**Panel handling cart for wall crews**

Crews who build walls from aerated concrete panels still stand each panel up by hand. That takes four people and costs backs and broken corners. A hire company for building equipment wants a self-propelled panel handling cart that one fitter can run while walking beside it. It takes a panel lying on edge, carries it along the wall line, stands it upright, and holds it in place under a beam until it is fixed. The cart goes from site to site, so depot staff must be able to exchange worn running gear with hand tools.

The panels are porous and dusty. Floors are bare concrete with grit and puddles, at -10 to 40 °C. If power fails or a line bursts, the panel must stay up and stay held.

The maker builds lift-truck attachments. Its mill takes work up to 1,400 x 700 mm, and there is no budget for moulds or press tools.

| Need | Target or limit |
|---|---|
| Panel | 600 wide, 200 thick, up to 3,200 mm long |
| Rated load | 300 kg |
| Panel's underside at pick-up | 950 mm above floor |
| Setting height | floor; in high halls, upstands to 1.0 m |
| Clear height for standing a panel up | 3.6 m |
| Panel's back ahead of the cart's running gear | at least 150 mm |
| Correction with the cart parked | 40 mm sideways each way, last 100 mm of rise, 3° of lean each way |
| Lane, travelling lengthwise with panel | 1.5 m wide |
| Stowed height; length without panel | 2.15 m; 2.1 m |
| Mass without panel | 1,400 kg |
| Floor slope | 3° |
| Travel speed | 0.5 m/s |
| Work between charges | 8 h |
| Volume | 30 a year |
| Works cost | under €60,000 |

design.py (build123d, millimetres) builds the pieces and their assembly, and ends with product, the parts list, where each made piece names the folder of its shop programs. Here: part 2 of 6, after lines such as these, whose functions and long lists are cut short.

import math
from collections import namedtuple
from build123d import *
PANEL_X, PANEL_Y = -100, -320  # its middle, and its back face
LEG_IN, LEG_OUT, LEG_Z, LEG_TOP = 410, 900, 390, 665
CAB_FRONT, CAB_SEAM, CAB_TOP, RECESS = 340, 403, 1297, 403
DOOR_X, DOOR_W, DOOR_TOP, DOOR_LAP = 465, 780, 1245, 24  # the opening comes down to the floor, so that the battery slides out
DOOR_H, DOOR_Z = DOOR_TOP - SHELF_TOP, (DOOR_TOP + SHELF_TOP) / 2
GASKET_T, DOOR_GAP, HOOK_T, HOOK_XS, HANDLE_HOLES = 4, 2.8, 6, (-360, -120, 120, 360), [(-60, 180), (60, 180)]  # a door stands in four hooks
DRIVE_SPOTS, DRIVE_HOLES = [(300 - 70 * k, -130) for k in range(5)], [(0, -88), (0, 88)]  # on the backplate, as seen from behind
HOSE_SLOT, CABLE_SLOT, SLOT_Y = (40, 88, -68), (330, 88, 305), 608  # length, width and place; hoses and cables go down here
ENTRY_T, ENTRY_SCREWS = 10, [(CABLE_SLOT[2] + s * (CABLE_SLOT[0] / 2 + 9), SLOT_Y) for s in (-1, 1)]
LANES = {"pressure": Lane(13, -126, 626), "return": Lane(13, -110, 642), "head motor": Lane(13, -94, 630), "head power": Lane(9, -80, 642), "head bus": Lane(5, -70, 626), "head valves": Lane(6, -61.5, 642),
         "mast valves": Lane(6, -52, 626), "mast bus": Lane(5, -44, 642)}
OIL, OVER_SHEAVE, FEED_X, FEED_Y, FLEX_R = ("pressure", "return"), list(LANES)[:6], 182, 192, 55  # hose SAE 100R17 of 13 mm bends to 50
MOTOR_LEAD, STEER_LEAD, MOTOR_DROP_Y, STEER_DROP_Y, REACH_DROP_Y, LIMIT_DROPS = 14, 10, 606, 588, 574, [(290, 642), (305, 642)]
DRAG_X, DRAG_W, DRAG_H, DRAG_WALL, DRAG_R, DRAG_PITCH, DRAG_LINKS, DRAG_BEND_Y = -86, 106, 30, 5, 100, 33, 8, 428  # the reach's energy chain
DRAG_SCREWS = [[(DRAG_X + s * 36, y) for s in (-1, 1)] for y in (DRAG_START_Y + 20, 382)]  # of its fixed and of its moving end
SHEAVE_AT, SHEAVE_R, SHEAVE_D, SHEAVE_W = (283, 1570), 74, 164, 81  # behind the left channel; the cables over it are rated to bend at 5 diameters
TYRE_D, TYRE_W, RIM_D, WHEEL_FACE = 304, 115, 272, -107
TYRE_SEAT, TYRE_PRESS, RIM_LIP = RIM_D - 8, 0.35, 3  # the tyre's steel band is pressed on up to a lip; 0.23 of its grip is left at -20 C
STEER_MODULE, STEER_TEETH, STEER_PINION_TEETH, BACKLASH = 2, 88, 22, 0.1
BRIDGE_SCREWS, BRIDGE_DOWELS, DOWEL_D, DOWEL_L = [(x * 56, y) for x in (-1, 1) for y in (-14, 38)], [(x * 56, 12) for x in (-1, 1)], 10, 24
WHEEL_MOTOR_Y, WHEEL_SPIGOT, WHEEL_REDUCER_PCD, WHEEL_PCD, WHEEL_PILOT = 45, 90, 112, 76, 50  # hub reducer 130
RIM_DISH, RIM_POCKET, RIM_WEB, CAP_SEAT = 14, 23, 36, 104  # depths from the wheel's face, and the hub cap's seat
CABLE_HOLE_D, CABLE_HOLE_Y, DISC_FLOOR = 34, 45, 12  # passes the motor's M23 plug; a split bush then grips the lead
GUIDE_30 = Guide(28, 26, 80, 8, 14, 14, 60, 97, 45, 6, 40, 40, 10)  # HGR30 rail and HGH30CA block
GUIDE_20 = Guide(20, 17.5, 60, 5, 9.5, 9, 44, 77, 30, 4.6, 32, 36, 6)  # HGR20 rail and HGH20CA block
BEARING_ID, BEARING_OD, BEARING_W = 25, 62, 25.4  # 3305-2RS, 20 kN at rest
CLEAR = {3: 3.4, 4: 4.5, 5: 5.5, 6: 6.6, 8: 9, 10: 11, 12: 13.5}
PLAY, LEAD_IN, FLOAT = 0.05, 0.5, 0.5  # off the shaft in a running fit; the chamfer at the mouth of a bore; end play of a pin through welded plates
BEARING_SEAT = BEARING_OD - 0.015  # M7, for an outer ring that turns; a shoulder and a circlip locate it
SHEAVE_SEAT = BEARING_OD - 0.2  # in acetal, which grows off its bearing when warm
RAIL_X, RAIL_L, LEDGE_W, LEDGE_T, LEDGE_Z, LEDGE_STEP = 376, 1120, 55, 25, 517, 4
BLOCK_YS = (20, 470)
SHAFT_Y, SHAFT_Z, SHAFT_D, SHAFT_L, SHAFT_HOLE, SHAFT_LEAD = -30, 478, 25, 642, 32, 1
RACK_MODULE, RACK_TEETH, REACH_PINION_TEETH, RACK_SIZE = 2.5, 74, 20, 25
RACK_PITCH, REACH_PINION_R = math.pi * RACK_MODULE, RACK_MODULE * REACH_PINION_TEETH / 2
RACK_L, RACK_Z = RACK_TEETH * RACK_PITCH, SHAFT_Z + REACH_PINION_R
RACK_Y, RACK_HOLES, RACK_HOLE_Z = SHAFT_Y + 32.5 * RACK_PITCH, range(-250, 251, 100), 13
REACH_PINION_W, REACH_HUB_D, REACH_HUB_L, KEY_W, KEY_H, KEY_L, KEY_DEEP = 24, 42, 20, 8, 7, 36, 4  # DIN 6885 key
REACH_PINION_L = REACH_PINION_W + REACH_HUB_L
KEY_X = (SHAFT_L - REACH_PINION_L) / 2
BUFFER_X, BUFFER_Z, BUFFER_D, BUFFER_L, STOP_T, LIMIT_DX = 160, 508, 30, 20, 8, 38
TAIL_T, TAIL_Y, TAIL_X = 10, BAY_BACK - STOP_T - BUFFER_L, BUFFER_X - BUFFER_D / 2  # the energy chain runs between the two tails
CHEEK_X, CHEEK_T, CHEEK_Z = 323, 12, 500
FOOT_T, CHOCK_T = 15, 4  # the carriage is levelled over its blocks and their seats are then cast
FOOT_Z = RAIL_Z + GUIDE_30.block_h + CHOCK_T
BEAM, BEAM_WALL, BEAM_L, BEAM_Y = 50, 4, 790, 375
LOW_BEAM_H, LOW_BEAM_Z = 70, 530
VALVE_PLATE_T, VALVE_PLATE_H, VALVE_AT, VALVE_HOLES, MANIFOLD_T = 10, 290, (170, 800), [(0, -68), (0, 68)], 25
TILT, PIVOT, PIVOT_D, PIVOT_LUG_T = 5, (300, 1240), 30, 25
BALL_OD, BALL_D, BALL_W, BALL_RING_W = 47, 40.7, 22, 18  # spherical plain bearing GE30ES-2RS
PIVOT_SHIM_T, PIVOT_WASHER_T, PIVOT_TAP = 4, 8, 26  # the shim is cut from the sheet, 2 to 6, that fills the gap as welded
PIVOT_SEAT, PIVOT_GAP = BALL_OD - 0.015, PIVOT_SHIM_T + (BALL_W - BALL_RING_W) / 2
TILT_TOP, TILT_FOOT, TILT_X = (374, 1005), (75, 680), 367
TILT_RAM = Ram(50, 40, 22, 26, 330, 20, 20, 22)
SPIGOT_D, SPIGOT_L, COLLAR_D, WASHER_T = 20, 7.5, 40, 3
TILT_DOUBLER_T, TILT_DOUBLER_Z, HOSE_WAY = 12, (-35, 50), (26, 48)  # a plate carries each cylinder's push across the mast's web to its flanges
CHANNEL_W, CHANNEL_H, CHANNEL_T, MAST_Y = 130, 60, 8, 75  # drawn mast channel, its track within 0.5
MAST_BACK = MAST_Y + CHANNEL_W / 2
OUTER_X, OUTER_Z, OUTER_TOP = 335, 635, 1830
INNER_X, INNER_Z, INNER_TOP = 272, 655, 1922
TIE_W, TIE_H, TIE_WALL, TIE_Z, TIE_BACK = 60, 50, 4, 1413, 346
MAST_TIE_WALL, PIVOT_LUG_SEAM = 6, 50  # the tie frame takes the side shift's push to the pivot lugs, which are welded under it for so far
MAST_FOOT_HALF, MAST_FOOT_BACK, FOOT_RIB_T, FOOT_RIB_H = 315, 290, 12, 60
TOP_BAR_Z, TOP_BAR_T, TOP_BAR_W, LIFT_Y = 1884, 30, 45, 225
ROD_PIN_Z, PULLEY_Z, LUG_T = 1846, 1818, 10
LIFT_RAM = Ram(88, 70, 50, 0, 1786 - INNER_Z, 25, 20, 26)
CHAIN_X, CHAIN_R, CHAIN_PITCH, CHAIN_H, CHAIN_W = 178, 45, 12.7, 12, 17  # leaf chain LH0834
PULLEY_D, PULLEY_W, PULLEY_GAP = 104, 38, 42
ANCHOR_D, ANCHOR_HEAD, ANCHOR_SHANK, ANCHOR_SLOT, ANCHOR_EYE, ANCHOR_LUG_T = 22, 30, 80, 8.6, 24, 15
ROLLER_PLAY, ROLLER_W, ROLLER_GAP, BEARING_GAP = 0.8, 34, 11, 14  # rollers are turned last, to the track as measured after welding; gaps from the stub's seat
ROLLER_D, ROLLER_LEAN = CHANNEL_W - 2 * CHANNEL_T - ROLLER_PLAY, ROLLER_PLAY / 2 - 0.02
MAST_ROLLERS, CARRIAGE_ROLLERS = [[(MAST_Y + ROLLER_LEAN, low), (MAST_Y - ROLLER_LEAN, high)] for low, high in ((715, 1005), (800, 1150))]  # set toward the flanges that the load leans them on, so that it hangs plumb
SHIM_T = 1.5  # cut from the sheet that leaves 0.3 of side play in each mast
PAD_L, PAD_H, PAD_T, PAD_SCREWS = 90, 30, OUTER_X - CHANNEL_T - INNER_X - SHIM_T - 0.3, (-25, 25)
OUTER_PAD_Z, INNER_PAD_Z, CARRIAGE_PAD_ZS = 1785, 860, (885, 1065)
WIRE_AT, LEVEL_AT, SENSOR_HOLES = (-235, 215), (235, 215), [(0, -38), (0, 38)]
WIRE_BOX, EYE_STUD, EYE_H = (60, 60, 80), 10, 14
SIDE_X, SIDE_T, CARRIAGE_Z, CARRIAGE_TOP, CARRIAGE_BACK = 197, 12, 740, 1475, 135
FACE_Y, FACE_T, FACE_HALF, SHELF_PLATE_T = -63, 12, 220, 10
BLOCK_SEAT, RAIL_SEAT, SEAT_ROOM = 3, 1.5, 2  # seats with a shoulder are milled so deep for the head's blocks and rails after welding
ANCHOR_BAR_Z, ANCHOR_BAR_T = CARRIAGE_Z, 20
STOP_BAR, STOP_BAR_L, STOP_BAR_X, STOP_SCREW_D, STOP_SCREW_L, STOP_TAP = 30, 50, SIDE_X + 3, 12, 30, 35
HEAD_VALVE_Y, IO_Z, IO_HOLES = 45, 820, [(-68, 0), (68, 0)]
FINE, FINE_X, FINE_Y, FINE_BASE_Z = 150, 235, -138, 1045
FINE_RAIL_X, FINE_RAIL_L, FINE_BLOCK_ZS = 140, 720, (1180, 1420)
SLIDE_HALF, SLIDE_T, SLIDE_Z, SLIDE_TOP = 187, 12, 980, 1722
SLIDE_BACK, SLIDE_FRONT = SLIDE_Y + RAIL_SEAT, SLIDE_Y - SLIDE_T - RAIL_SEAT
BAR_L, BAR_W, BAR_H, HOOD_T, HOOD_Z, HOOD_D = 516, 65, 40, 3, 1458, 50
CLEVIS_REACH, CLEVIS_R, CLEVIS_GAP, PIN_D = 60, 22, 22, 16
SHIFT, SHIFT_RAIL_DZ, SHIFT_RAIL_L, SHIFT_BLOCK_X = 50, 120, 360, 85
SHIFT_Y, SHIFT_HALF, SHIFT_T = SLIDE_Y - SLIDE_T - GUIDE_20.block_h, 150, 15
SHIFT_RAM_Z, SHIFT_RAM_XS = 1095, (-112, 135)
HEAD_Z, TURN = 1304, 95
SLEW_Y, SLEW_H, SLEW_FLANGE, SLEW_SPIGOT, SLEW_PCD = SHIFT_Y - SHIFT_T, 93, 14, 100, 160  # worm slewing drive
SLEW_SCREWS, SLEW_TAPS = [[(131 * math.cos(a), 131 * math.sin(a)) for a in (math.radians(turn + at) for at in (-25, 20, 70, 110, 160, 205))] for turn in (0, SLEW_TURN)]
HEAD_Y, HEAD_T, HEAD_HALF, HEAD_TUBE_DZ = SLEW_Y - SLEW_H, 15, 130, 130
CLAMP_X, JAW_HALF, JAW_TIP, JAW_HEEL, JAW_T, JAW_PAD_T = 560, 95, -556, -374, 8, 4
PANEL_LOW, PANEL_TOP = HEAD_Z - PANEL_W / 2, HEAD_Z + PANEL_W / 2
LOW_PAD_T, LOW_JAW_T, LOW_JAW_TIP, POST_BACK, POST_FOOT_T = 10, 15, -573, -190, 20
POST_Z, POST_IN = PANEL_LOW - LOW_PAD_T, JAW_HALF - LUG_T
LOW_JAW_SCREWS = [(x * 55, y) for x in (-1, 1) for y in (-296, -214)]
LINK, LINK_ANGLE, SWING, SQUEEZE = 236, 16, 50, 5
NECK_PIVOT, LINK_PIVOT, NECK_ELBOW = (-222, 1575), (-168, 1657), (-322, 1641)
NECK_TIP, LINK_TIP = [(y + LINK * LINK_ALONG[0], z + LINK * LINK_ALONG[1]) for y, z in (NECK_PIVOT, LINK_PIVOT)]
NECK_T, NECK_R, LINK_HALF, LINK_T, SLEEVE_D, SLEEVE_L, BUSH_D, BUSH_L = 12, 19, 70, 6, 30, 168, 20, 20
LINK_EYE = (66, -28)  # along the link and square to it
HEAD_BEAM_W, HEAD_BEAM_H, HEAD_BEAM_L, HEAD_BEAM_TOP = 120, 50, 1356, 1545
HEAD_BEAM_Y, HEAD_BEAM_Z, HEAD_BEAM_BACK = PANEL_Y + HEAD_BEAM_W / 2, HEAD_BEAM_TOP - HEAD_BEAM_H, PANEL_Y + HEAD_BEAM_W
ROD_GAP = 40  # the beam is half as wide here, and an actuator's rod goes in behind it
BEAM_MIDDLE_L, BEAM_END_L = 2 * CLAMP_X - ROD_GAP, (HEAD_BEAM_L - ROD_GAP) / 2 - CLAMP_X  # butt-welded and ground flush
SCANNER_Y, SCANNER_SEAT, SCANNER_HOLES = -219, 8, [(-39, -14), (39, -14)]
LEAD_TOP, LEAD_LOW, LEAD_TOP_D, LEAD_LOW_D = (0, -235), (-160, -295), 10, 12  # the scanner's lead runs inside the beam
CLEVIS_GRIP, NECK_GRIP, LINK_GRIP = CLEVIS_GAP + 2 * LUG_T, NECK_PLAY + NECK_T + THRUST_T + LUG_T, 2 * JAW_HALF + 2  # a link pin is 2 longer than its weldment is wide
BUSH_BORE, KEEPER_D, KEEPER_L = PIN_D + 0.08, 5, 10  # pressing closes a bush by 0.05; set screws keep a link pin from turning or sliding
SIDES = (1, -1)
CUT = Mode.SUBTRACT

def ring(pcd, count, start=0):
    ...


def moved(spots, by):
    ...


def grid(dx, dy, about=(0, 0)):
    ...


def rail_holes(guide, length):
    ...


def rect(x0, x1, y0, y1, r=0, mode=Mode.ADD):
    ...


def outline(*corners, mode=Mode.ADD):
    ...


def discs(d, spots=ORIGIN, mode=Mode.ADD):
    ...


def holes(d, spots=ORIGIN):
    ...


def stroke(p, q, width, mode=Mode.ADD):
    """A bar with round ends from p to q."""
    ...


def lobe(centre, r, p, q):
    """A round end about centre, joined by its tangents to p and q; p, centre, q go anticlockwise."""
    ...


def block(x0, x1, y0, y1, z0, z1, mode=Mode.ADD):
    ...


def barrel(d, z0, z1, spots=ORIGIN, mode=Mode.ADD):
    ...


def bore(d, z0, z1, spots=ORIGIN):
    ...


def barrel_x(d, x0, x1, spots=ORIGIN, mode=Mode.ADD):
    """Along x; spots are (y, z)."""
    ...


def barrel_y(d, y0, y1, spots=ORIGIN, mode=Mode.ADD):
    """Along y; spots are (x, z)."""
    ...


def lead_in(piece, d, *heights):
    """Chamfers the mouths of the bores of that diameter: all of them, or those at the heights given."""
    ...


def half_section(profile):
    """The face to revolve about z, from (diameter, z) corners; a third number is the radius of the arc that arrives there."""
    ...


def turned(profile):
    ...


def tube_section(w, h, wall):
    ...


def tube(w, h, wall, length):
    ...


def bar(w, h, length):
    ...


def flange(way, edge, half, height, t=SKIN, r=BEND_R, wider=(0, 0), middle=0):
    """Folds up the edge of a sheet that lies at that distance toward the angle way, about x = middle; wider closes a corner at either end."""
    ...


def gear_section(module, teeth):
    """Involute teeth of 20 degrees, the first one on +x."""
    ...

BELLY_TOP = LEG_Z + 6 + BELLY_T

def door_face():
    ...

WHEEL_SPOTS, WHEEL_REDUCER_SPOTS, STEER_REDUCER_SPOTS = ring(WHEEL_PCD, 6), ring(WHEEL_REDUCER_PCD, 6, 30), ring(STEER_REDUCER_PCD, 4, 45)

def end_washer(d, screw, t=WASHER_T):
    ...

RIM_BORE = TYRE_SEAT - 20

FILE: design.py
WHEEL_RIM = [(WHEEL_PILOT, RIM_POCKET), (CAP_SEAT, RIM_POCKET), (CAP_SEAT, RIM_DISH + 1.5), (CAP_SEAT + 1.2, RIM_DISH), (170, RIM_DISH), (190, 4, 10), (198, 0, -4), (RIM_D - 2, 0), (RIM_D - 1, 0.5), (RIM_D - 1, RIM_LIP),
             (TYRE_SEAT, RIM_LIP), (TYRE_SEAT, TYRE_W - 3), (TYRE_SEAT - 2, TYRE_W), (RIM_BORE, TYRE_W), (RIM_BORE, RIM_WEB + 8), (RIM_BORE - 16, RIM_WEB, 8), (WHEEL_PILOT + 2, RIM_WEB), (WHEEL_PILOT, RIM_WEB - 1)]


def make_wheel_rim():
    with BuildPart() as piece:
        revolve(half_section(WHEEL_RIM), Axis.Z)
        bore(CLEAR[8], RIM_POCKET, RIM_WEB, WHEEL_SPOTS)
    return piece.part


CAP_FIT, CAP_CORD, CAP_GROOVE_D, CAP_GROOVE = CAP_SEAT - 0.2, 2, CAP_SEAT - 3.2, (-5.65, -3)  # an O-ring 100 x 2, squeezed by a fifth, holds it
HUB_CAP = [(0, 1), (96, 1), (96, -8), (CAP_FIT - 1, -8), (CAP_FIT, -7), (CAP_FIT, CAP_GROOVE[0]), (CAP_GROOVE_D, CAP_GROOVE[0]), (CAP_GROOVE_D, CAP_GROOVE[1]), (CAP_FIT, CAP_GROOVE[1]), (CAP_FIT, 0),
           (107, 0), (107, 1), (112, 1), (112, 2), (0, 12, -162)]  # a blade goes under its edge


def make_hub_cap():
    return turned(HUB_CAP)


# ---------------------------------------------------------------- Reach
def make_cross_shaft():
    with BuildPart() as piece:
        barrel_x(SHAFT_D, -SHAFT_L / 2, SHAFT_L / 2)
        chamfer(piece.edges().filter_by(GeomType.CIRCLE), SHAFT_LEAD)
        with BuildSketch(Plane.XY.offset(SHAFT_D / 2 - KEY_DEEP)):
            with Locations((-KEY_X, 0), (KEY_X, 0)):
                SlotOverall(KEY_L, KEY_W)
        extrude(amount=KEY_DEEP, mode=CUT)
    return piece.part


REACH_KEY_TOP = SHAFT_D / 2 + 3.3


def make_reach_pinion():
    with BuildPart() as piece:
        extrude(gear_section(RACK_MODULE, REACH_PINION_TEETH), REACH_PINION_W, dir=(0, 0, 1))
        barrel(REACH_HUB_D, REACH_PINION_W, REACH_PINION_L)
        bore(SHAFT_D, 0, REACH_PINION_L)
        lead_in(piece, SHAFT_D, REACH_PINION_L)
        block(0, REACH_KEY_TOP, -KEY_W / 2, KEY_W / 2, 0, REACH_PINION_L, CUT)
        barrel_y(6, 0, REACH_HUB_D, [(0, REACH_PINION_W + REACH_HUB_L / 2)], CUT)  # set screw
    return piece.part


def make_rack():
    """Along x, teeth up, with the pitch line at z = 0."""
    lean, gap = math.tan(math.radians(20)), (RACK_PITCH / 2 + BACKLASH) / 2
    with BuildPart() as piece:
        with BuildSketch(Plane.XZ):
            rect(-RACK_L / 2, RACK_L / 2, RACK_MODULE - RACK_SIZE, RACK_MODULE)
            with GridLocations(RACK_PITCH, 0, RACK_TEETH, 1):
                outline(*[(s * (gap + lean * z), z) for s, z in ((-1, RACK_MODULE), (-1, -1.25 * RACK_MODULE), (1, -1.25 * RACK_MODULE), (1, RACK_MODULE))], mode=CUT)
            holes(CLEAR[6], [(x, -RACK_HOLE_Z) for x in RACK_HOLES])
        extrude(amount=RACK_SIZE / 2, both=True)
    return piece.part


RACK_SPOTS = [(RACK_Y + y, RACK_Z + RACK_HOLE_Z) for y in RACK_HOLES]
BEAM_FRONT, BEAM_BACK, FOOT_TOP = BEAM_Y - BEAM / 2, BEAM_Y + BEAM / 2, FOOT_Z + FOOT_T

VALVE_PLATE_Z, VALVE_PLATE_Y = LOW_BEAM_Z + LOW_BEAM_H, BEAM_BACK - 2
PORT_Y, CHEEK_LOW = VALVE_PLATE_Y - VALVE_PLATE_T - MANIFOLD_T / 2, FOOT_TOP + 6


def make_cheek():
    with BuildPart() as piece:
        with BuildSketch():
            outline((-65, CHEEK_Z), (TAIL_Y, CHEEK_Z), (TAIL_Y, CHEEK_LOW), (BEAM_BACK + 30, CHEEK_LOW), (BEAM_BACK, CHEEK_LOW + 30), (BEAM_BACK, TILT_TOP[1] + 30), (BEAM_FRONT - 15, TILT_TOP[1] + 85), (BEAM_FRONT - 15, 1190), (BEAM_BACK, CAB_TOP - BEAM - 12), (BEAM_BACK, CAB_TOP - BEAM),
                    (BEAM_FRONT, CAB_TOP - BEAM), (BEAM_FRONT, CAB_TOP + 10), (270, 1350), (160, 1350), (152, PIVOT[1]), (208, CHEEK_LOW + 20), (188, CHEEK_LOW), (-65, CHEEK_LOW))
            holes(PIVOT_D, [PIVOT])
            holes(SPIGOT_D, [TILT_TOP])
            holes(6, RACK_SPOTS)
            with Locations((PORT_Y, VALVE_AT[1])):  # the tilt cylinder's hoses
                RectangleRounded(*HOSE_WAY, 10, mode=CUT)
        extrude(amount=CHEEK_T)
        lead_in(piece, PIVOT_D)
    return piece.part


FOOT_Y = sum(BLOCK_YS) / 2
FOOT_SPOTS = [p for y in BLOCK_YS for p in grid(GUIDE_30.across, GUIDE_30.along, (0, y - FOOT_Y))]


def make_carriage_foot():
    with BuildPart() as piece:
        with BuildSketch():
            rect(CHEEK_X + CHEEK_T - RAIL_X, LEG_IN - 2 - RAIL_X, BLOCK_YS[0] - FOOT_Y - 50, BLOCK_YS[1] - FOOT_Y + 50)
            holes(CLEAR[10], FOOT_SPOTS)  # wide, for the gauge of the rails as welded
        extrude(amount=FOOT_T)
    return piece.part


def make_top_beam():
    return tube(BEAM, BEAM, BEAM_WALL, BEAM_L)


def make_low_beam():
    with BuildPart() as piece:
        extrude(tube_section(BEAM, LOW_BEAM_H, BEAM_WALL), CHEEK_X, both=True)
        barrel_y(6, 0, LOW_BEAM_H, [(y - BEAM_Y, x) for x, y in DRAG_SCREWS[1]], CUT)
    return piece.part


def make_tail_plate():
    """Its tab meets the buffers and trips the proximity switches."""
    with BuildPart() as piece:
        with BuildSketch():
            rect(TAIL_X, CHEEK_X, LOW_BEAM_Z, FOOT_TOP)
            rect(TAIL_X, BUFFER_X + LIMIT_DX + 15, BUFFER_Z - 15, LOW_BEAM_Z)
        extrude(amount=TAIL_T)
    return piece.part


def make_tail_rib():
    """Takes a buffer's push from the tail plate into the low beam."""
    with BuildPart() as piece:
        with BuildSketch():
            Rectangle(CHEEK_X - TAIL_X, TAIL_Y - TAIL_T - BEAM_BACK)
        extrude(amount=TAIL_T)
    return piece.part


VALVE_SPOTS = moved(VALVE_HOLES, VALVE_AT)


def make_valve_plate():
    with BuildPart() as piece:
        with BuildSketch():
            rect(-CHEEK_X, CHEEK_X, VALVE_PLATE_Z, VALVE_PLATE_Z + VALVE_PLATE_H)
            rect(-150, 150, VALVE_PLATE_Z - 20, VALVE_PLATE_Z + 90, 15, CUT)  # hoses and cables come through here
            holes(8, VALVE_SPOTS)
        extrude(amount=VALVE_PLATE_T)
    return piece.part


def stub_profile(collar, shoulder, d, seat, end):
    """A welded stub: spigot, collar, shoulder and journal."""
    return [(0, -SPIGOT_L), (SPIGOT_D - 1.2, -SPIGOT_L), (SPIGOT_D - 0.2, 0.5 - SPIGOT_L), (SPIGOT_D - 0.2, 0), (COLLAR_D, 0), (COLLAR_D, collar), (shoulder, collar), (shoulder, seat), (d, seat), (d, end - 1), (d - 2, end), (0, end)]


END_TAP = 18  # depth of the M8 thread in the end of a stub or pin
TILT_SEAT = TILT_X - OUTER_X - TILT_RAM.eye_w / 2 - 0.3
TILT_STUB = stub_profile(TILT_DOUBLER_T + 6, 32, TILT_RAM.pin - PLAY, TILT_SEAT, TILT_SEAT + TILT_RAM.eye_w + 0.6)
ROLLER_STUB = stub_profile(8, 32, BEARING_ID, BEARING_GAP, BEARING_GAP + BEARING_W - 0.3)


def tapped_end(profile, d=8, depth=END_TAP):
    with BuildPart() as piece:
        revolve(half_section(profile), Axis.Z)
        bore(d, profile[-1][1] - depth, profile[-1][1])
    return piece.part


def make_tilt_stub():
    return tapped_end(TILT_STUB)


def make_roller_stub():
    return tapped_end(ROLLER_STUB)


def pin_profile(d, grip):
    return [(0, -4), (d + 6, -4), (d + 8, -3), (d + 8, 0), (d - PLAY, 0), (d - PLAY, grip - 1), (d - 2, grip), (0, grip)]


PIVOT_GRIP, PULLEY_GRIP, ROD_GRIP = CHEEK_T + PIVOT_SHIM_T + BALL_W, PULLEY_GAP + 2 * LUG_T, TOP_BAR_W - 2
PIVOT_PIN, PULLEY_PIN, ROD_PIN = pin_profile(PIVOT_D, PIVOT_GRIP - 2.5), pin_profile(BEARING_ID, PULLEY_GRIP), pin_profile(LIFT_RAM.pin, ROD_GRIP)


def make_pivot_pin():
    """Its screw draws cheek, shim and the bearing's ball together with 40 kN, so that it neither turns nor cocks."""
    return tapped_end(PIVOT_PIN, 12, PIVOT_TAP)


def make_pivot_shim():
    with BuildPart() as piece:
        with BuildSketch():
            discs(56)
            holes(PIVOT_D + 0.5)
        extrude(amount=PIVOT_SHIM_T)
    return piece.part


def make_pulley_pin():
    return tapped_end(PULLEY_PIN)


def make_rod_pin():
    return tapped_end(ROD_PIN)


def make_stub_washer():
    return end_washer(32, 8)


def make_pivot_washer():
    return end_washer(PIVOT_D + 6, 12, PIVOT_WASHER_T)


def make_barrel_washer():
    return end_washer(40, 8)


# ---------------------------------------------------------------- Mast
SINK_D = 18  # countersink for ISO 10642 M8


def channel(length, stubs, pad, sunk_outside):
    """Stands on z = 0 with its back at y = 0."""
    with BuildPart() as piece:
        with BuildSketch():
            rect(-CHANNEL_W / 2, CHANNEL_W / 2, 0, CHANNEL_H)
            rect(CHANNEL_T - CHANNEL_W / 2, CHANNEL_W / 2 - CHANNEL_T, CHANNEL_T, CHANNEL_H, mode=CUT)
        extrude(amount=length)
        barrel_y(SPIGOT_D, 0, CHANNEL_T, stubs, CUT)
        with Locations(*[Plane((x, 0 if sunk_outside else CHANNEL_T, pad), z_dir=(0, -1 if sunk_outside else 1, 0)) for x in PAD_SCREWS]):
            CounterSinkHole(CLEAR[8] / 2, SINK_D / 2, CHANNEL_T + 1, 90)
    return piece.part


def make_outer_channel():
    return channel(OUTER_TOP - OUTER_Z, [(0, TILT_FOOT[1] - OUTER_Z)], OUTER_PAD_Z - OUTER_Z, True)


def make_tilt_doubler():
    """Welded to the outer channel all round, and to the stub's collar."""
    with BuildPart() as piece:
        with BuildSketch():
            rect(5 - CHANNEL_W / 2, CHANNEL_W / 2 - 5, *TILT_DOUBLER_Z, 10)
            holes(COLLAR_D + 0.3)
        extrude(amount=TILT_DOUBLER_T)
    return piece.part


def inner_channel(hand):
    return channel(INNER_TOP - INNER_Z, [(hand * (y - MAST_Y), z - INNER_Z) for y, z in MAST_ROLLERS], INNER_PAD_Z - INNER_Z, False)


def make_right_inner_channel():
    return inner_channel(1)


def make_left_inner_channel():
    return inner_channel(-1)


TIE_X, TIE_Y = OUTER_X - TIE_W / 2, TIE_BACK - TIE_W / 2


def mitred(z0, z1, ends):
    """Tie tube, mitred so that its +x side is the long one."""
    with BuildPart() as piece:
        extrude(tube_section(TIE_W, TIE_H, MAST_TIE_WALL).moved(Pos(0, 0, z0 - TIE_W * (-1 in ends))), z1 - z0 + TIE_W * len(ends))
        for way in ends:
            split(bisect_by=Plane((0, 0, z1 if way > 0 else z0), z_dir=(1, 0, -way)))
    return piece.part


def make_tie_side():
    return mitred(0, TIE_Y - MAST_BACK, (1,))


def make_tie_back():
    return mitred(-TIE_X, TIE_X, (-1, 1))


def make_anchor_lug():
    with BuildPart() as piece:
        with BuildSketch() as plate:
            rect(-24, 24, -22, TIE_BACK - 12 - LIFT_Y - CHAIN_R)
            fillet(plate.vertices().group_by(Axis.Y)[0], 8)
            holes(CLEAR[12])
        extrude(amount=ANCHOR_LUG_T)
    return piece.part


CABLE_BRACKET_T, BRACKET_XS = 4, (-144, -46)


def tie_slots(z):
    for x, y in grid(BRACKET_XS[1] - BRACKET_XS[0] - 15, 26, (sum(BRACKET_XS) / 2, z)):
        stroke((x, y - 4), (x, y + 4), 5, CUT)


def make_cable_bracket():
    """The hoses and cables that run over the sheave are tied to this at the tie frame."""
    with BuildPart() as piece:
        with BuildSketch():
            rect(*BRACKET_XS, TIE_Z - 60, TIE_Z + 40, 3)
            tie_slots(TIE_Z - 30)
        extrude(amount=CABLE_BRACKET_T)
    return piece.part


def make_carriage_bracket():
    """Stands on the anchor bar and takes their other end."""
    foot = ANCHOR_BAR_Z + ANCHOR_BAR_T
    with BuildPart() as piece:
        with BuildSketch():
            rect(4 - SIDE_X, 22 - CHAIN_X, foot, foot + 106)
            rect(4 - SIDE_X, BRACKET_XS[1], foot + 60, foot + 106)
            tie_slots(foot + 83)
        extrude(amount=CABLE_BRACKET_T)
    return piece.part


PIVOT_THROUGH = BALL_OD - 7


def make_pivot_lug():
    """About the pivot, alike above and below it, so that it serves either side; the bearing goes in from the top, down to a shoulder."""
    root, half = MAST_BACK - PIVOT[0], TIE_Z - PIVOT[1]
    with BuildPart() as piece:
        with BuildSketch():
            rect(root, root + PIVOT_LUG_SEAM, -half, half)
            lobe((0, 0), 38, (root + PIVOT_LUG_SEAM, -half), (root + PIVOT_LUG_SEAM, half))
            holes(PIVOT_THROUGH)
        extrude(amount=PIVOT_LUG_T)
        bore(PIVOT_SEAT, PIVOT_LUG_T - BALL_RING_W, PIVOT_LUG_T)
        lead_in(piece, PIVOT_SEAT, PIVOT_LUG_T)
    return piece.part


MAST_FOOT_T = INNER_Z - OUTER_Z
MAST_FOOT_TAPS = moved(SENSOR_HOLES, WIRE_AT) + moved(SENSOR_HOLES, LEVEL_AT)


def make_mast_foot():
    with BuildPart() as piece:
        with BuildSketch():
            rect(-MAST_FOOT_HALF, MAST_FOOT_HALF, MAST_BACK, MAST_FOOT_BACK)
            holes(SPIGOT_D, [(0, LIFT_Y)])  # the lift cylinder's spigot
            holes(5, MAST_FOOT_TAPS)
        extrude(amount=MAST_FOOT_T)
        lead_in(piece, SPIGOT_D)
    return piece.part


FOOT_GUSSET_X, FOOT_RIB_Y = 292, MAST_FOOT_BACK - 6


def make_foot_rib():
    with BuildPart() as piece:
        with BuildSketch() as plate:
            rect(-FOOT_GUSSET_X + 15, FOOT_GUSSET_X - 15, 0, FOOT_RIB_H)
            chamfer(plate.vertices().group_by(Axis.Y)[-1], 30)
        extrude(amount=FOOT_RIB_T)
    return piece.part


def make_foot_gusset():
    with BuildPart() as piece:
        with BuildSketch():
            outline((10, 0), (140, 0), (140, 15), (15, 180), (0, 180), (0, 10))
        extrude(amount=LUG_T)
    return piece.part


def make_inner_tie():
    with BuildPart() as piece:
        with BuildSketch():
            rect(-INNER_X + 15, INNER_X - 15, 0, 80)
        extrude(amount=LUG_T)
    return piece.part


def make_carriage_stop():
    """Welded to the back of an inner channel; its screw goes in once the carriage has passed."""
    with BuildPart() as piece:
        with BuildSketch():
            Rectangle(STOP_BAR, STOP_BAR)
        extrude(amount=STOP_BAR_L)
        bore(STOP_SCREW_D, STOP_BAR_L - STOP_TAP, STOP_BAR_L)
    return piece.part


TOP_ARM_L = LIFT_Y - TOP_BAR_W / 2 - MAST_BACK


def make_top_bar():
    with BuildPart() as piece:
        with BuildSketch():
            Rectangle(TOP_BAR_W, TOP_BAR_T)
        extrude(amount=INNER_X, both=True)
        barrel_y(5, -TOP_BAR_T / 2, EYE_STUD + 2 - TOP_BAR_T / 2, [(WIRE_AT[1] - LIFT_Y, WIRE_AT[0])], CUT)  # the eye for the encoder's wire
    return piece.part


def make_top_arm():
    return bar(CHANNEL_H, TOP_BAR_T, TOP_ARM_L)


def lug(reach, r, d):
    """The eye is at the origin, the welded edge at y = reach."""
    with BuildPart() as piece:
        with BuildSketch():
            rect(-r, r, 0, reach)
            Circle(r)
            holes(d)
        extrude(amount=LUG_T)
        lead_in(piece, d)
    return piece.part


def make_rod_lug():
    return lug(TOP_BAR_Z - ROD_PIN_Z, LIFT_RAM.eye_r, LIFT_RAM.pin)


def make_pulley_lug():
    return lug(TOP_BAR_Z - PULLEY_Z, TOP_BAR_W / 2, BEARING_ID)


def make_sheave_hanger():
    """A pulley lug that goes on down to the hose sheave."""
    stub = (SHEAVE_AT[0] - LIFT_Y, SHEAVE_AT[1] - PULLEY_Z)
    with BuildPart() as piece:
        with BuildSketch():
            rect(-TOP_BAR_W / 2, TOP_BAR_W / 2, 0, TOP_BAR_Z - PULLEY_Z)
            stroke((0, 0), stub, TOP_BAR_W)
            discs(COLLAR_D + 16, [stub])
            holes(BEARING_ID)
            holes(SPIGOT_D, [stub])
        extrude(amount=LUG_T)
        lead_in(piece, BEARING_ID)
    return piece.part


def make_clevis_lug():
    return lug(CLEVIS_REACH, CLEVIS_R, PIN_D)


CIRCLIP_D, CIRCLIP_T, CIRCLIP_GROOVE, BEARING_SHOULDER = 65, 2, 2.15, 50  # DIN 472 for a 62 mm bore


def bearing_bore(width, seat, d=BEARING_SEAT):
    """From the open end down to the shoulder: lead-in, circlip groove and seat."""
    groove = seat + BEARING_W
    return [(d + 2, width), (d, width - 1), (d, groove + CIRCLIP_GROOVE), (CIRCLIP_D, groove + CIRCLIP_GROOVE), (CIRCLIP_D, groove), (d, groove), (d, seat), (BEARING_SHOULDER, seat), (BEARING_SHOULDER, 0)]


PULLEY_TREAD, PULLEY_GROOVE, PULLEY_SEAT = 2 * CHAIN_R - CHAIN_H, CHAIN_W + 3, (PULLEY_W - BEARING_W) / 2
PULLEY_LIP = (PULLEY_W - PULLEY_GROOVE) / 2
ROLLER = [(ROLLER_D - 4, 0), (ROLLER_D, 2), (ROLLER_D, ROLLER_W - 2), (ROLLER_D - 4, ROLLER_W), *bearing_bore(ROLLER_W, BEARING_GAP - ROLLER_GAP)]
PULLEY = [(PULLEY_D - 2, 0), (PULLEY_D, 1), (PULLEY_D, PULLEY_LIP), (PULLEY_TREAD, PULLEY_LIP), (PULLEY_TREAD, PULLEY_W - PULLEY_LIP), (PULLEY_D, PULLEY_W - PULLEY_LIP), (PULLEY_D, PULLEY_W - 1), (PULLEY_D - 2, PULLEY_W), *bearing_bore(PULLEY_W, PULLEY_SEAT)]
SPACER_D, SPACER_BORE, SPACER_L = 32, 26, (PULLEY_GAP - BEARING_W) / 2 - 0.1


SHEAVE_X, SHEAVE_MOUTH = PULLEY_GAP / 2 + LUG_T - CHAIN_X + ROLLER_GAP, 70
SHEAVE_GROOVES = [(2 * SHEAVE_R - d, x - SHEAVE_X - (d + 1) / 2, x - SHEAVE_X + (d + 1) / 2) for d, x, _ in map(LANES.get, OVER_SHEAVE)]  # floor and flanks
SHEAVE_BORE = [(SHEAVE_MOUTH, SHEAVE_W), (SHEAVE_MOUTH, ROLLER_W), *bearing_bore(ROLLER_W, BEARING_GAP - ROLLER_GAP, SHEAVE_SEAT)]


def make_hose_sheave():
    return turned([(SHEAVE_D, 0), *[corner for floor, z0, z1 in SHEAVE_GROOVES for corner in ((SHEAVE_D, z0), (floor, z0), (floor, z1), (SHEAVE_D, z1))], (SHEAVE_D, SHEAVE_W), *SHEAVE_BORE])


def make_mast_roller():
    return turned(ROLLER)


def make_chain_pulley():
    return turned(PULLEY)


def make_pulley_spacer():
    with BuildPart() as piece:
        with BuildSketch():
            discs(SPACER_D)
            holes(SPACER_BORE)
        extrude(amount=SPACER_L)
    return piece.part


PAD_TAP, PAD_LEAD = 25, 2


def make_guide_pad():
    """Screwed on at z = 0; slides on its top."""
    with BuildPart() as piece:
        block(-PAD_L / 2, PAD_L / 2, -PAD_H / 2, PAD_H / 2, 0, PAD_T)
        chamfer(piece.faces().sort_by(Axis.Z)[-1].edges().filter_by(Axis.X), PAD_LEAD)
        bore(8, 0, PAD_TAP, [(x, 0) for x in PAD_SCREWS])
    return piece.part


def make_pad_shim():
    """Slotted, so that it is changed with the pad's screws only slackened."""
    with BuildPart() as piece:
        with BuildSketch():
            Rectangle(PAD_L, PAD_H)
            for x in PAD_SCREWS:
                stroke((x, 0), (x, PAD_H), CLEAR[8], CUT)
        extrude(amount=SHIM_T)
    return piece.part


# ---------------------------------------------------------------- Lift carriage and head slide
CARRIAGE_PAD_SPOTS = [(MAST_Y + y, z) for z in CARRIAGE_PAD_ZS for y in PAD_SCREWS]
SHELF_Z = CARRIAGE_TOP - SHELF_PLATE_T


def make_carriage_side():
    with BuildPart() as piece:
        with BuildSketch():
            outline((FACE_Y, CARRIAGE_Z), (CARRIAGE_BACK, CARRIAGE_Z), (CARRIAGE_BACK, 1200), (FACE_Y + 32, 1300), (FACE_Y + 32, SHELF_Z), (FACE_Y, SHELF_Z))
            holes(SPIGOT_D, CARRIAGE_ROLLERS)
            holes(CLEAR[8], CARRIAGE_PAD_SPOTS)
        extrude(amount=SIDE_T)
    return piece.part


FINE_BLOCK_SPOTS = [p for s in SIDES for z in FINE_BLOCK_ZS for p in grid(GUIDE_20.across, GUIDE_20.along, (s * FINE_RAIL_X, z))]
IO_SPOTS, FACE_FIXINGS = moved(IO_HOLES, (0, IO_Z)), grid(360, 660, (0, 1110))  # the last hold it on the mill


def seat(middle, width):
    """The two sides of a milled seat; what lies in it is pushed against the side toward the piece's middle."""
    return middle - math.copysign(width / 2, middle), middle + math.copysign(width / 2 + SEAT_ROOM, middle)


BLOCK_SEATS, FINE_SEATS, SHIFT_SEATS = [[seat(s * at, width) for s in SIDES] for at, width in ((FINE_RAIL_X, GUIDE_20.block_w), (FINE_RAIL_X, GUIDE_20.w), (SHIFT_RAIL_DZ, GUIDE_20.w))]


def make_carriage_face():
    with BuildPart() as piece:
        with BuildSketch():
            rect(-FACE_HALF, FACE_HALF, CARRIAGE_Z, CARRIAGE_TOP)
            rect(-FINE_X - 32, FINE_X + 32, FINE_BASE_Z - 50, FINE_BASE_Z + 50, 12)  # ears for the fine lift's cylinders
            rect(-95, 95, 900, 1420, 40, CUT)
            holes(CLEAR[5], FINE_BLOCK_SPOTS)
            holes(5, IO_SPOTS)
            holes(CLEAR[6], FACE_FIXINGS)
        extrude(amount=FACE_T + BLOCK_SEAT)
        for sides in BLOCK_SEATS:
            block(*sides, CARRIAGE_Z, CARRIAGE_TOP, FACE_T, FACE_T + BLOCK_SEAT, CUT)
    return piece.part


HEAD_VALVE_SPOTS = moved(VALVE_HOLES, (0, HEAD_VALVE_Y))


def make_carriage_shelf():
    with BuildPart() as piece:
        with BuildSketch():
            rect(-SIDE_X - SIDE_T, SIDE_X + SIDE_T, FACE_Y, CARRIAGE_BACK)
            holes(8, HEAD_VALVE_SPOTS)
        extrude(amount=SHELF_PLATE_T)
    return piece.part


FRONT_CHAIN_Y, REAR_CHAIN_Y = LIFT_Y - CHAIN_R, LIFT_Y + CHAIN_R


def make_anchor_bar():
    with BuildPart() as piece:
        with BuildSketch():
            rect(-SIDE_X, SIDE_X, 40, FRONT_CHAIN_Y + 19)
            rect(24 - CHAIN_X, CHAIN_X - 24, 110, FRONT_CHAIN_Y + 60, 15, CUT)
            holes(CLEAR[12], [(s * CHAIN_X, FRONT_CHAIN_Y) for s in SIDES])
        extrude(amount=ANCHOR_BAR_T)
    return piece.part


FINE_RAIL_Z = SLIDE_Z + FINE_RAIL_L / 2
SLIDE_TAPS = [(s * FINE_RAIL_X, FINE_RAIL_Z + z) for s in SIDES for z in rail_holes(GUIDE_20, FINE_RAIL_L)] + [(x, HEAD_Z + s * SHIFT_RAIL_DZ) for s in SIDES for x in rail_holes(GUIDE_20, SHIFT_RAIL_L)]
SLIDE_STOCK, PIN_HEAD_SEAT, SLIDE_FIXINGS = SLIDE_BACK - SLIDE_FRONT, 24, grid(344, 300, (0, 1160))  # the last hold it on the mill


def make_slide_plate():
    with BuildPart() as piece:
        with BuildSketch():
            rect(-SLIDE_HALF, SLIDE_HALF, SLIDE_Z, SLIDE_TOP)
            rect(-100, 100, HEAD_Z - 80, HEAD_Z + 80, 30, CUT)  # the head's cables
            rect(-100, 100, HOOD_Z + 20, SLIDE_TOP - 40, 30, CUT)
            rect(SHIFT_RAM_XS[0] + 20, 100, SHIFT_RAM_Z - 65, SHIFT_RAM_Z + 42, 8, CUT)  # the side shift's barrel and hoses
            holes(5, SLIDE_TAPS)
            holes(PIN_D, [(SHIFT_RAM_XS[0], SHIFT_RAM_Z)])
            holes(CLEAR[6], SLIDE_FIXINGS)
        extrude(amount=SLIDE_STOCK)
        for sides in FINE_SEATS:
            block(*sides, SLIDE_Z, SLIDE_TOP, 0, RAIL_SEAT, CUT)
        for sides in SHIFT_SEATS:
            block(-SLIDE_HALF, SLIDE_HALF, *[HEAD_Z + z for z in sides], SLIDE_STOCK - RAIL_SEAT, SLIDE_STOCK, CUT)
        bore(PIN_HEAD_SEAT, 0, RAIL_SEAT, [(SHIFT_RAM_XS[0], SHIFT_RAM_Z)])
        lead_in(piece, PIN_D)
    return piece.part


def make_slide_bar():
    return tube(BAR_W, BAR_H, BEAM_WALL, BAR_L)


def make_slide_hood():
    with BuildPart() as piece:
        with BuildSketch():
            Rectangle(2 * (SLIDE_HALF - 2 * HOOD_T), SLIDE_TOP - HOOD_Z)
        extrude(amount=HOOD_T)
        for way in (0, 180):
            flange(way, SLIDE_HALF - 2 * HOOD_T, (SLIDE_TOP - HOOD_Z) / 2, HOOD_D, HOOD_T, HOOD_T)
    return piece.part


CLIP_D, CLIP_T, CLIP_GROOVE = 12, 1.3, 1.35  # DIN 6799


def clip_pin_profile(grip):
    d, groove = PIN_D - PLAY, grip + FLOAT
    return [(0, -3), (21, -3), (22, -2.5), (22, 0), (d, 0), (d, groove), (CLIP_D, groove), (CLIP_D, groove + CLIP_GROOVE), (d, groove + CLIP_GROOVE), (d, grip + 5), (d - 2, grip + 6), (0, grip + 6)]


CLEVIS_PIN, NECK_PIN, LINK_PIN = [clip_pin_profile(grip) for grip in (CLEVIS_GRIP, NECK_GRIP, LINK_GRIP)]


def make_clevis_pin():
    return turned(CLEVIS_PIN)

SHIFT_PIN = pin_profile(PIN_D, SHIFT_T + GUIDE_20.block_h - 3)


def make_shift_pin():
    return turned(SHIFT_PIN)


def make_neck_pin():
    return turned(NECK_PIN)


def make_link_pin():
    return turned(LINK_PIN)


SHIFT_BLOCKS = grid(2 * SHIFT_BLOCK_X, 2 * SHIFT_RAIL_DZ)
SHIFT_BLOCK_SPOTS = [p for at in SHIFT_BLOCKS for p in grid(GUIDE_20.along, GUIDE_20.across, at)]
SHIFT_EYE, SHIFT_SINK_D, SHIFT_SINK = (SHIFT_RAM_XS[1], SHIFT_RAM_Z - HEAD_Z), 9.5, 6


def make_shift_plate():
    with BuildPart() as piece:
        with BuildSketch():
            RectangleRounded(2 * SHIFT_HALF, 2 * SHIFT_HALF, 8)
            stroke((SHIFT_EYE[0], 30 - SHIFT_HALF), SHIFT_EYE, 2 * (SHIFT_HALF - SHIFT_EYE[0]))
            holes(SLEW_SPIGOT)
            holes(10, SLEW_TAPS)
            holes(PIN_D, [SHIFT_EYE])
            holes(CLEAR[5], SHIFT_BLOCK_SPOTS)
        extrude(amount=SHIFT_T)
        bore(SHIFT_SINK_D, SHIFT_T - SHIFT_SINK, SHIFT_T, SHIFT_BLOCK_SPOTS)
        lead_in(piece, SLEW_SPIGOT, SHIFT_T)
    return piece.part


# ---------------------------------------------------------------- Head and clamps
HEAD_SPOTS = ring(SLEW_PCD, 8, 22.5)
HEAD_FOOT, HEAD_TUBE_L = HEAD_TUBE_DZ + TIE_W / 2 + 8, 2 * (CLAMP_X + JAW_HALF + 8)


def make_head_plate():
    with BuildPart() as piece:
        with BuildSketch() as plate:
            rect(-HEAD_HALF, HEAD_HALF, -HEAD_FOOT, HEAD_BEAM_Z - HEAD_Z)
            fillet(plate.vertices().group_by(Axis.Y)[0], 10)
            holes(SLEW_SPIGOT)
            holes(CLEAR[12], HEAD_SPOTS)
        extrude(amount=HEAD_T)
        lead_in(piece, SLEW_SPIGOT, 0)
    return piece.part


def make_head_tube():
    return tube(TIE_H, TIE_W, TIE_WALL, HEAD_TUBE_L)


def make_head_beam():
    """Along z, with its back toward +x and its top toward +y."""
    top, on_beam = HEAD_BEAM_H / 2, lambda spots: [(y - HEAD_BEAM_Y, x) for x, y in spots]
    with BuildPart() as piece:
        extrude(tube_section(HEAD_BEAM_W, HEAD_BEAM_H, BEAM_WALL), BEAM_MIDDLE_L / 2, both=True)
        barrel_y(4, 0, top, on_beam(moved(SCANNER_HOLES, (0, SCANNER_Y))), CUT)
        barrel_y(LEAD_TOP_D, 0, top, on_beam([LEAD_TOP]), CUT)
        barrel_y(LEAD_LOW_D, -top, 0, on_beam([LEAD_LOW]), CUT)
    return piece.part


def make_beam_neck():
    return tube(TIE_W, TIE_H, TIE_WALL, ROD_GAP)


def make_beam_end():
    return tube(HEAD_BEAM_W, HEAD_BEAM_H, BEAM_WALL, BEAM_END_L)


def make_post_plate():
    tube_z = HEAD_Z - HEAD_TUBE_DZ
    with BuildPart() as piece:
        with BuildSketch():
            outline((PANEL_Y, POST_Z), (POST_BACK, POST_Z), (POST_BACK, HEAD_BEAM_Z - 30), (HEAD_BEAM_BACK, HEAD_BEAM_Z), (PANEL_Y, HEAD_BEAM_Z))
            rect(PANEL_Y, PANEL_Y + TIE_H, tube_z - TIE_W / 2 - 0.3, tube_z + TIE_W / 2 + 0.3, mode=CUT)
            stroke((-265, HEAD_Z - 40), (-265, HEAD_Z + 40), 60, CUT)  # the actuator's cable
        extrude(amount=LUG_T)
    return piece.part


def keeper_hole(pin):
    barrel_y(KEEPER_D, pin[1], pin[1] + NECK_R + 1, [(pin[0], LUG_T / 2)], CUT)


def make_post_arm():
    """Stands on the head beam, and carries both pivots of a clamp."""
    with BuildPart() as piece:
        with BuildSketch():
            outline((PANEL_Y, HEAD_BEAM_TOP), (HEAD_BEAM_BACK, HEAD_BEAM_TOP), (HEAD_BEAM_BACK, NECK_PIVOT[1] + 25), (NECK_PIVOT[0], NECK_PIVOT[1] + 25), (PANEL_Y, HEAD_BEAM_TOP + 8))
            stroke(NECK_PIVOT, LINK_PIVOT, 2 * NECK_R)
            holes(PIN_D, [NECK_PIVOT, LINK_PIVOT])
        extrude(amount=LUG_T)
        lead_in(piece, PIN_D)
        keeper_hole(LINK_PIVOT)
    return piece.part


def make_post_foot():
    with BuildPart() as piece:
        with BuildSketch():
            rect(-POST_IN, POST_IN, PANEL_Y + 4, POST_BACK - 4)
            holes(12, LOW_JAW_SCREWS)
        extrude(amount=POST_FOOT_T)
    return piece.part


def make_lower_jaw():
    with BuildPart() as piece:
        with BuildSketch():
            rect(-JAW_HALF - 3, JAW_HALF + 3, LOW_JAW_TIP, POST_BACK, 3)
            holes(CLEAR[12], LOW_JAW_SCREWS)
        extrude(amount=LOW_JAW_T)
    return piece.part


def make_lower_pad():
    with BuildPart() as piece:
        with BuildSketch():
            rect(-JAW_HALF, JAW_HALF, LOW_JAW_TIP + 10, PANEL_Y - 2, 3)
        extrude(amount=LOW_PAD_T)
    return piece.part


def make_gooseneck():
    with BuildPart() as piece:
        with BuildSketch():
            with BuildLine():
                FilletPolyline(NECK_PIVOT, NECK_ELBOW, NECK_TIP, radius=45)
                offset(amount=NECK_R)
            make_face()
            holes(PIN_D, [NECK_PIVOT, NECK_TIP])
        extrude(amount=NECK_T)
        lead_in(piece, PIN_D)
    return piece.part


def make_link_plate():
    with BuildPart() as piece:
        with BuildSketch():
            rect(-8, LINK - 18, -LINK_HALF, LINK_HALF, 2)
        extrude(amount=LINK_T)
    return piece.part


def make_link_rib():
    """x runs along the link from its pivot."""
    r = SLEEVE_D / 2
    with BuildPart() as piece:
        with BuildSketch():
            outline((r / 2, r), (r / 2, -r), (LINK - r / 2, -r), (LINK - r / 2, r))
            lobe(LINK_EYE, 20, (r, -r), (LINK_EYE[0] + 48, -r))
            holes(SLEEVE_D, [(0, 0), (LINK, 0)])
            holes(PIN_D, [LINK_EYE])
        extrude(amount=LUG_T)
        lead_in(piece, PIN_D)
    return piece.part


SLEEVE_BORE, BUSH_SEAT = BUSH_D - 2, BUSH_L + 0.2


def make_link_sleeve():
    with BuildPart() as piece:
        with BuildSketch():
            discs(SLEEVE_D)
            holes(SLEEVE_BORE)
        extrude(amount=SLEEVE_L / 2, both=True)
        for s in SIDES:
            bore(BUSH_D, s * (SLEEVE_L / 2 - BUSH_SEAT), s * SLEEVE_L / 2)
        lead_in(piece, BUSH_D, -SLEEVE_L / 2, SLEEVE_L / 2)
    return piece.part


JAW_Z = PANEL_TOP + JAW_PAD_T


def make_jaw_plate():
    with BuildPart() as piece:
        with BuildSketch():
            rect(-POST_IN, POST_IN, JAW_TIP, JAW_HEEL)
        extrude(amount=JAW_T)
    return piece.part


def make_jaw_ear():
    with BuildPart() as piece:
        with BuildSketch() as plate:
            outline((JAW_TIP, JAW_Z), (JAW_HEEL, JAW_Z), (JAW_HEEL, LINK_TIP[1] + 19), (LINK_TIP[0] - 16, LINK_TIP[1] + 19), (-430, 1705), (-434, 1663), (-478, 1663), (-480, 1630), (JAW_TIP, 1630))
            fillet([v for v in plate.vertices() if v.Y > 1660], 12)
            holes(PIN_D, [NECK_TIP, LINK_TIP])
        extrude(amount=LUG_T)
        lead_in(piece, PIN_D)
        keeper_hole(LINK_TIP)
    return piece.part


def make_jaw_doubler():
    with BuildPart() as piece:
        with BuildSketch() as plate:
            rect(-424, JAW_HEEL - 6, JAW_Z + JAW_T, 1700)
            fillet(plate.vertices().group_by(Axis.Y)[-1].sort_by(Axis.X)[0], 16)
        extrude(amount=LUG_T)
    return piece.part


def make_jaw_pad():
    with BuildPart() as piece:
        with BuildSketch():
            rect(-JAW_HALF, JAW_HALF, JAW_TIP + 4, JAW_HEEL, 3)
        extrude(amount=JAW_PAD_T)
    return piece.part


# ---------------------------------------------------------------- Bought parts, to their catalogue sizes
HEAD_D = {3: 5.5, 4: 7, 5: 8.5, 6: 10, 8: 13, 10: 16, 12: 18}
SOCKET_AF = {3: 2.5, 4: 3, 5: 4, 6: 5, 8: 6, 10: 8, 12: 10}


def hexagon(across, z0, z1, mode=Mode.ADD):
    with BuildSketch(Plane.XY.offset(z0)) as section:
        RegularPolygon(across / 2, 6, major_radius=False)
    extrude(section.sketch, z1 - z0, mode=mode)


def make_cap_screw(d, length):
    with BuildPart() as piece:
        barrel(HEAD_D[d], 0, d)
        barrel(d, -length, 0)
        hexagon(SOCKET_AF[d], 0.45 * d, d, CUT)
    return piece.part


def make_sunk_screw():
    with BuildPart() as piece:
        revolve(half_section([(0, 0), (17.9, 0), (8, -4.95), (8, -30), (0, -30)]), Axis.Z)
        hexagon(5, -3.5, 0, CUT)
    return piece.part


def make_button_screw(length):
    with BuildPart() as piece:
        revolve(half_section([(0, 3.3), (4.6, 3.3), (10.5, 0.5, 6), (10.5, 0), (6, 0), (6, -length), (0, -length)]), Axis.Z)
        hexagon(4, 1.2, 3.3, CUT)
    return piece.part


def make_nut(height):
    with BuildPart() as piece:
        hexagon(18, 0, height)
        bore(12, 0, height)
    return piece.part


def sleeve(outside, inside, z0, z1):
    with BuildPart() as piece:
        barrel(outside, z0, z1)
        if inside:
            bore(inside, z0, z1)
    return piece.part


WASHERS = {5: (10, 5.3, 1), 8: (16, 8.4, 1.6), 12: (24, 13, 2.5)}  # ISO 7089


def make_washer(d):
    return sleeve(*WASHERS[d][:2], 0, WASHERS[d][2])


LUG_H, LUG_L = 2, 22


def make_earth_lug():
    with BuildPart() as piece:
        barrel(12, 0, LUG_H)
        block(-LUG_L, -8, -2.5, 2.5, 0, 5)
        block(-8, 0, -2.5, 2.5, 0, LUG_H)
        bore(6.4, 0, LUG_H)
    return piece.part


def make_plug(d, t, bore_d=0):
    """Rubber plug or grommet in a hole of a plate whose face is z = 0; its lip springs out behind."""
    return turned([(bore_d, 2), (d + 5, 2), (d + 5, 0), (d, 0), (d, -t), (d + 1.5, -t), (d - 1, -t - 2), (bore_d, -t - 2)])


def make_lead_bush():
    """Split, so that it closes round a wheel motor's lead."""
    return turned([(MOTOR_LEAD, 2), (CABLE_HOLE_D + 5, 2), (CABLE_HOLE_D + 5, 0), (CABLE_HOLE_D + 0.4, 0), (CABLE_HOLE_D + 0.4, 1 - DISC_FLOOR), (CABLE_HOLE_D - 1, -DISC_FLOOR), (MOTOR_LEAD, -DISC_FLOOR)])


def make_dowel():
    return turned([(0, 0), (DOWEL_D - 2, 0), (DOWEL_D, 1), (DOWEL_D, DOWEL_L - 1), (DOWEL_D - 2, DOWEL_L), (0, DOWEL_L)])


def make_cap_ring():
    """Stretched into its groove."""
    with BuildPart() as piece:
        Torus((CAP_SEAT + CAP_GROOVE_D) / 4, CAP_CORD / 2)
    return piece.part


def make_door_gasket():
    with BuildPart() as piece:
        with BuildSketch():
            add(door_face())
            RectangleRounded(DOOR_W, DOOR_H, 10, mode=CUT)
        extrude(amount=-GASKET_T)
    return piece.part


def make_door_handle():
    (x, y), d, high = HANDLE_HOLES[1], 10, 35
    with BuildPart() as piece:
        with BuildLine(Plane.XZ.offset(-y)) as bow:
            FilletPolyline((-x, 0), (-x, high), (x, high), (x, 0), radius=15)
        with BuildSketch():
            discs(d, HANDLE_HOLES[:1])
        sweep(path=bow.line)
        bore(5, 0, 12, HANDLE_HOLES)
    return piece.part


def drive_drop(drive, y):
    return DOOR_X - DRIVE_SPOTS[drive - 1][0] - DRIVE_SOCKET_U, y


def make_cable_entry():
    """A split frame with a rubber insert for each cable."""
    length, width, x = CABLE_SLOT
    with BuildPart() as piece:
        with BuildSketch():
            rect(x - length / 2 - 17, x + length / 2 + 17, SLOT_Y - width / 2 - 5, SLOT_Y + width / 2 + 5, 5)
            holes(CLEAR[5], ENTRY_SCREWS)
            for d, y in ((STEER_LEAD, STEER_DROP_Y), (MOTOR_LEAD, MOTOR_DROP_Y)):
                holes(d, [drive_drop(drive, y) for drive in (1, 2, 4, 5)])
            holes(MOTOR_LEAD, [drive_drop(3, REACH_DROP_Y)])
            holes(5, LIMIT_DROPS)
            for lane in (lane for name, lane in LANES.items() if name not in OIL):
                holes(lane.d, [(FEED_X - lane.x, lane.drop)])
        extrude(amount=ENTRY_T)
    return piece.part


def make_chock():
    with BuildPart() as piece:
        with BuildSketch():
            Rectangle(GUIDE_30.block_l - 24, GUIDE_30.block_w)
            holes(CLEAR[8], grid(GUIDE_30.along, GUIDE_30.across))
        extrude(amount=CHOCK_T)
    return piece.part


def ball_ring(d, ball, width):
    """The ball or the outer ring of a spherical plain bearing, about its middle."""
    edge = math.sqrt(ball**2 - width**2)
    return turned([(d, -width / 2), (edge, -width / 2), (edge, width / 2, -ball / 2), (d, width / 2)])


def make_wire_eye():
    with BuildPart() as piece:
        barrel(5, -EYE_STUD, 0)
        barrel(10, 0, 2)
        barrel_x(EYE_H - 1, -1.5, 1.5, [(0, (EYE_H + 1) / 2)])
        barrel_x(7, -2, 2, [(0, (EYE_H + 1) / 2)], CUT)
    return piece.part


SENSOR_L = 55


def make_pressure_sensor():
    with BuildPart() as piece:
        barrel(12, -12, 0)
        hexagon(22, 0, 10)
        barrel(20, 10, SENSOR_L - 12)
        barrel(12, SENSOR_L - 12, SENSOR_L)  # its M12 socket
    return piece.part


DRAG_BAR, DRAG_LOW = 3, BELLY_TOP + DRAG_H / 2
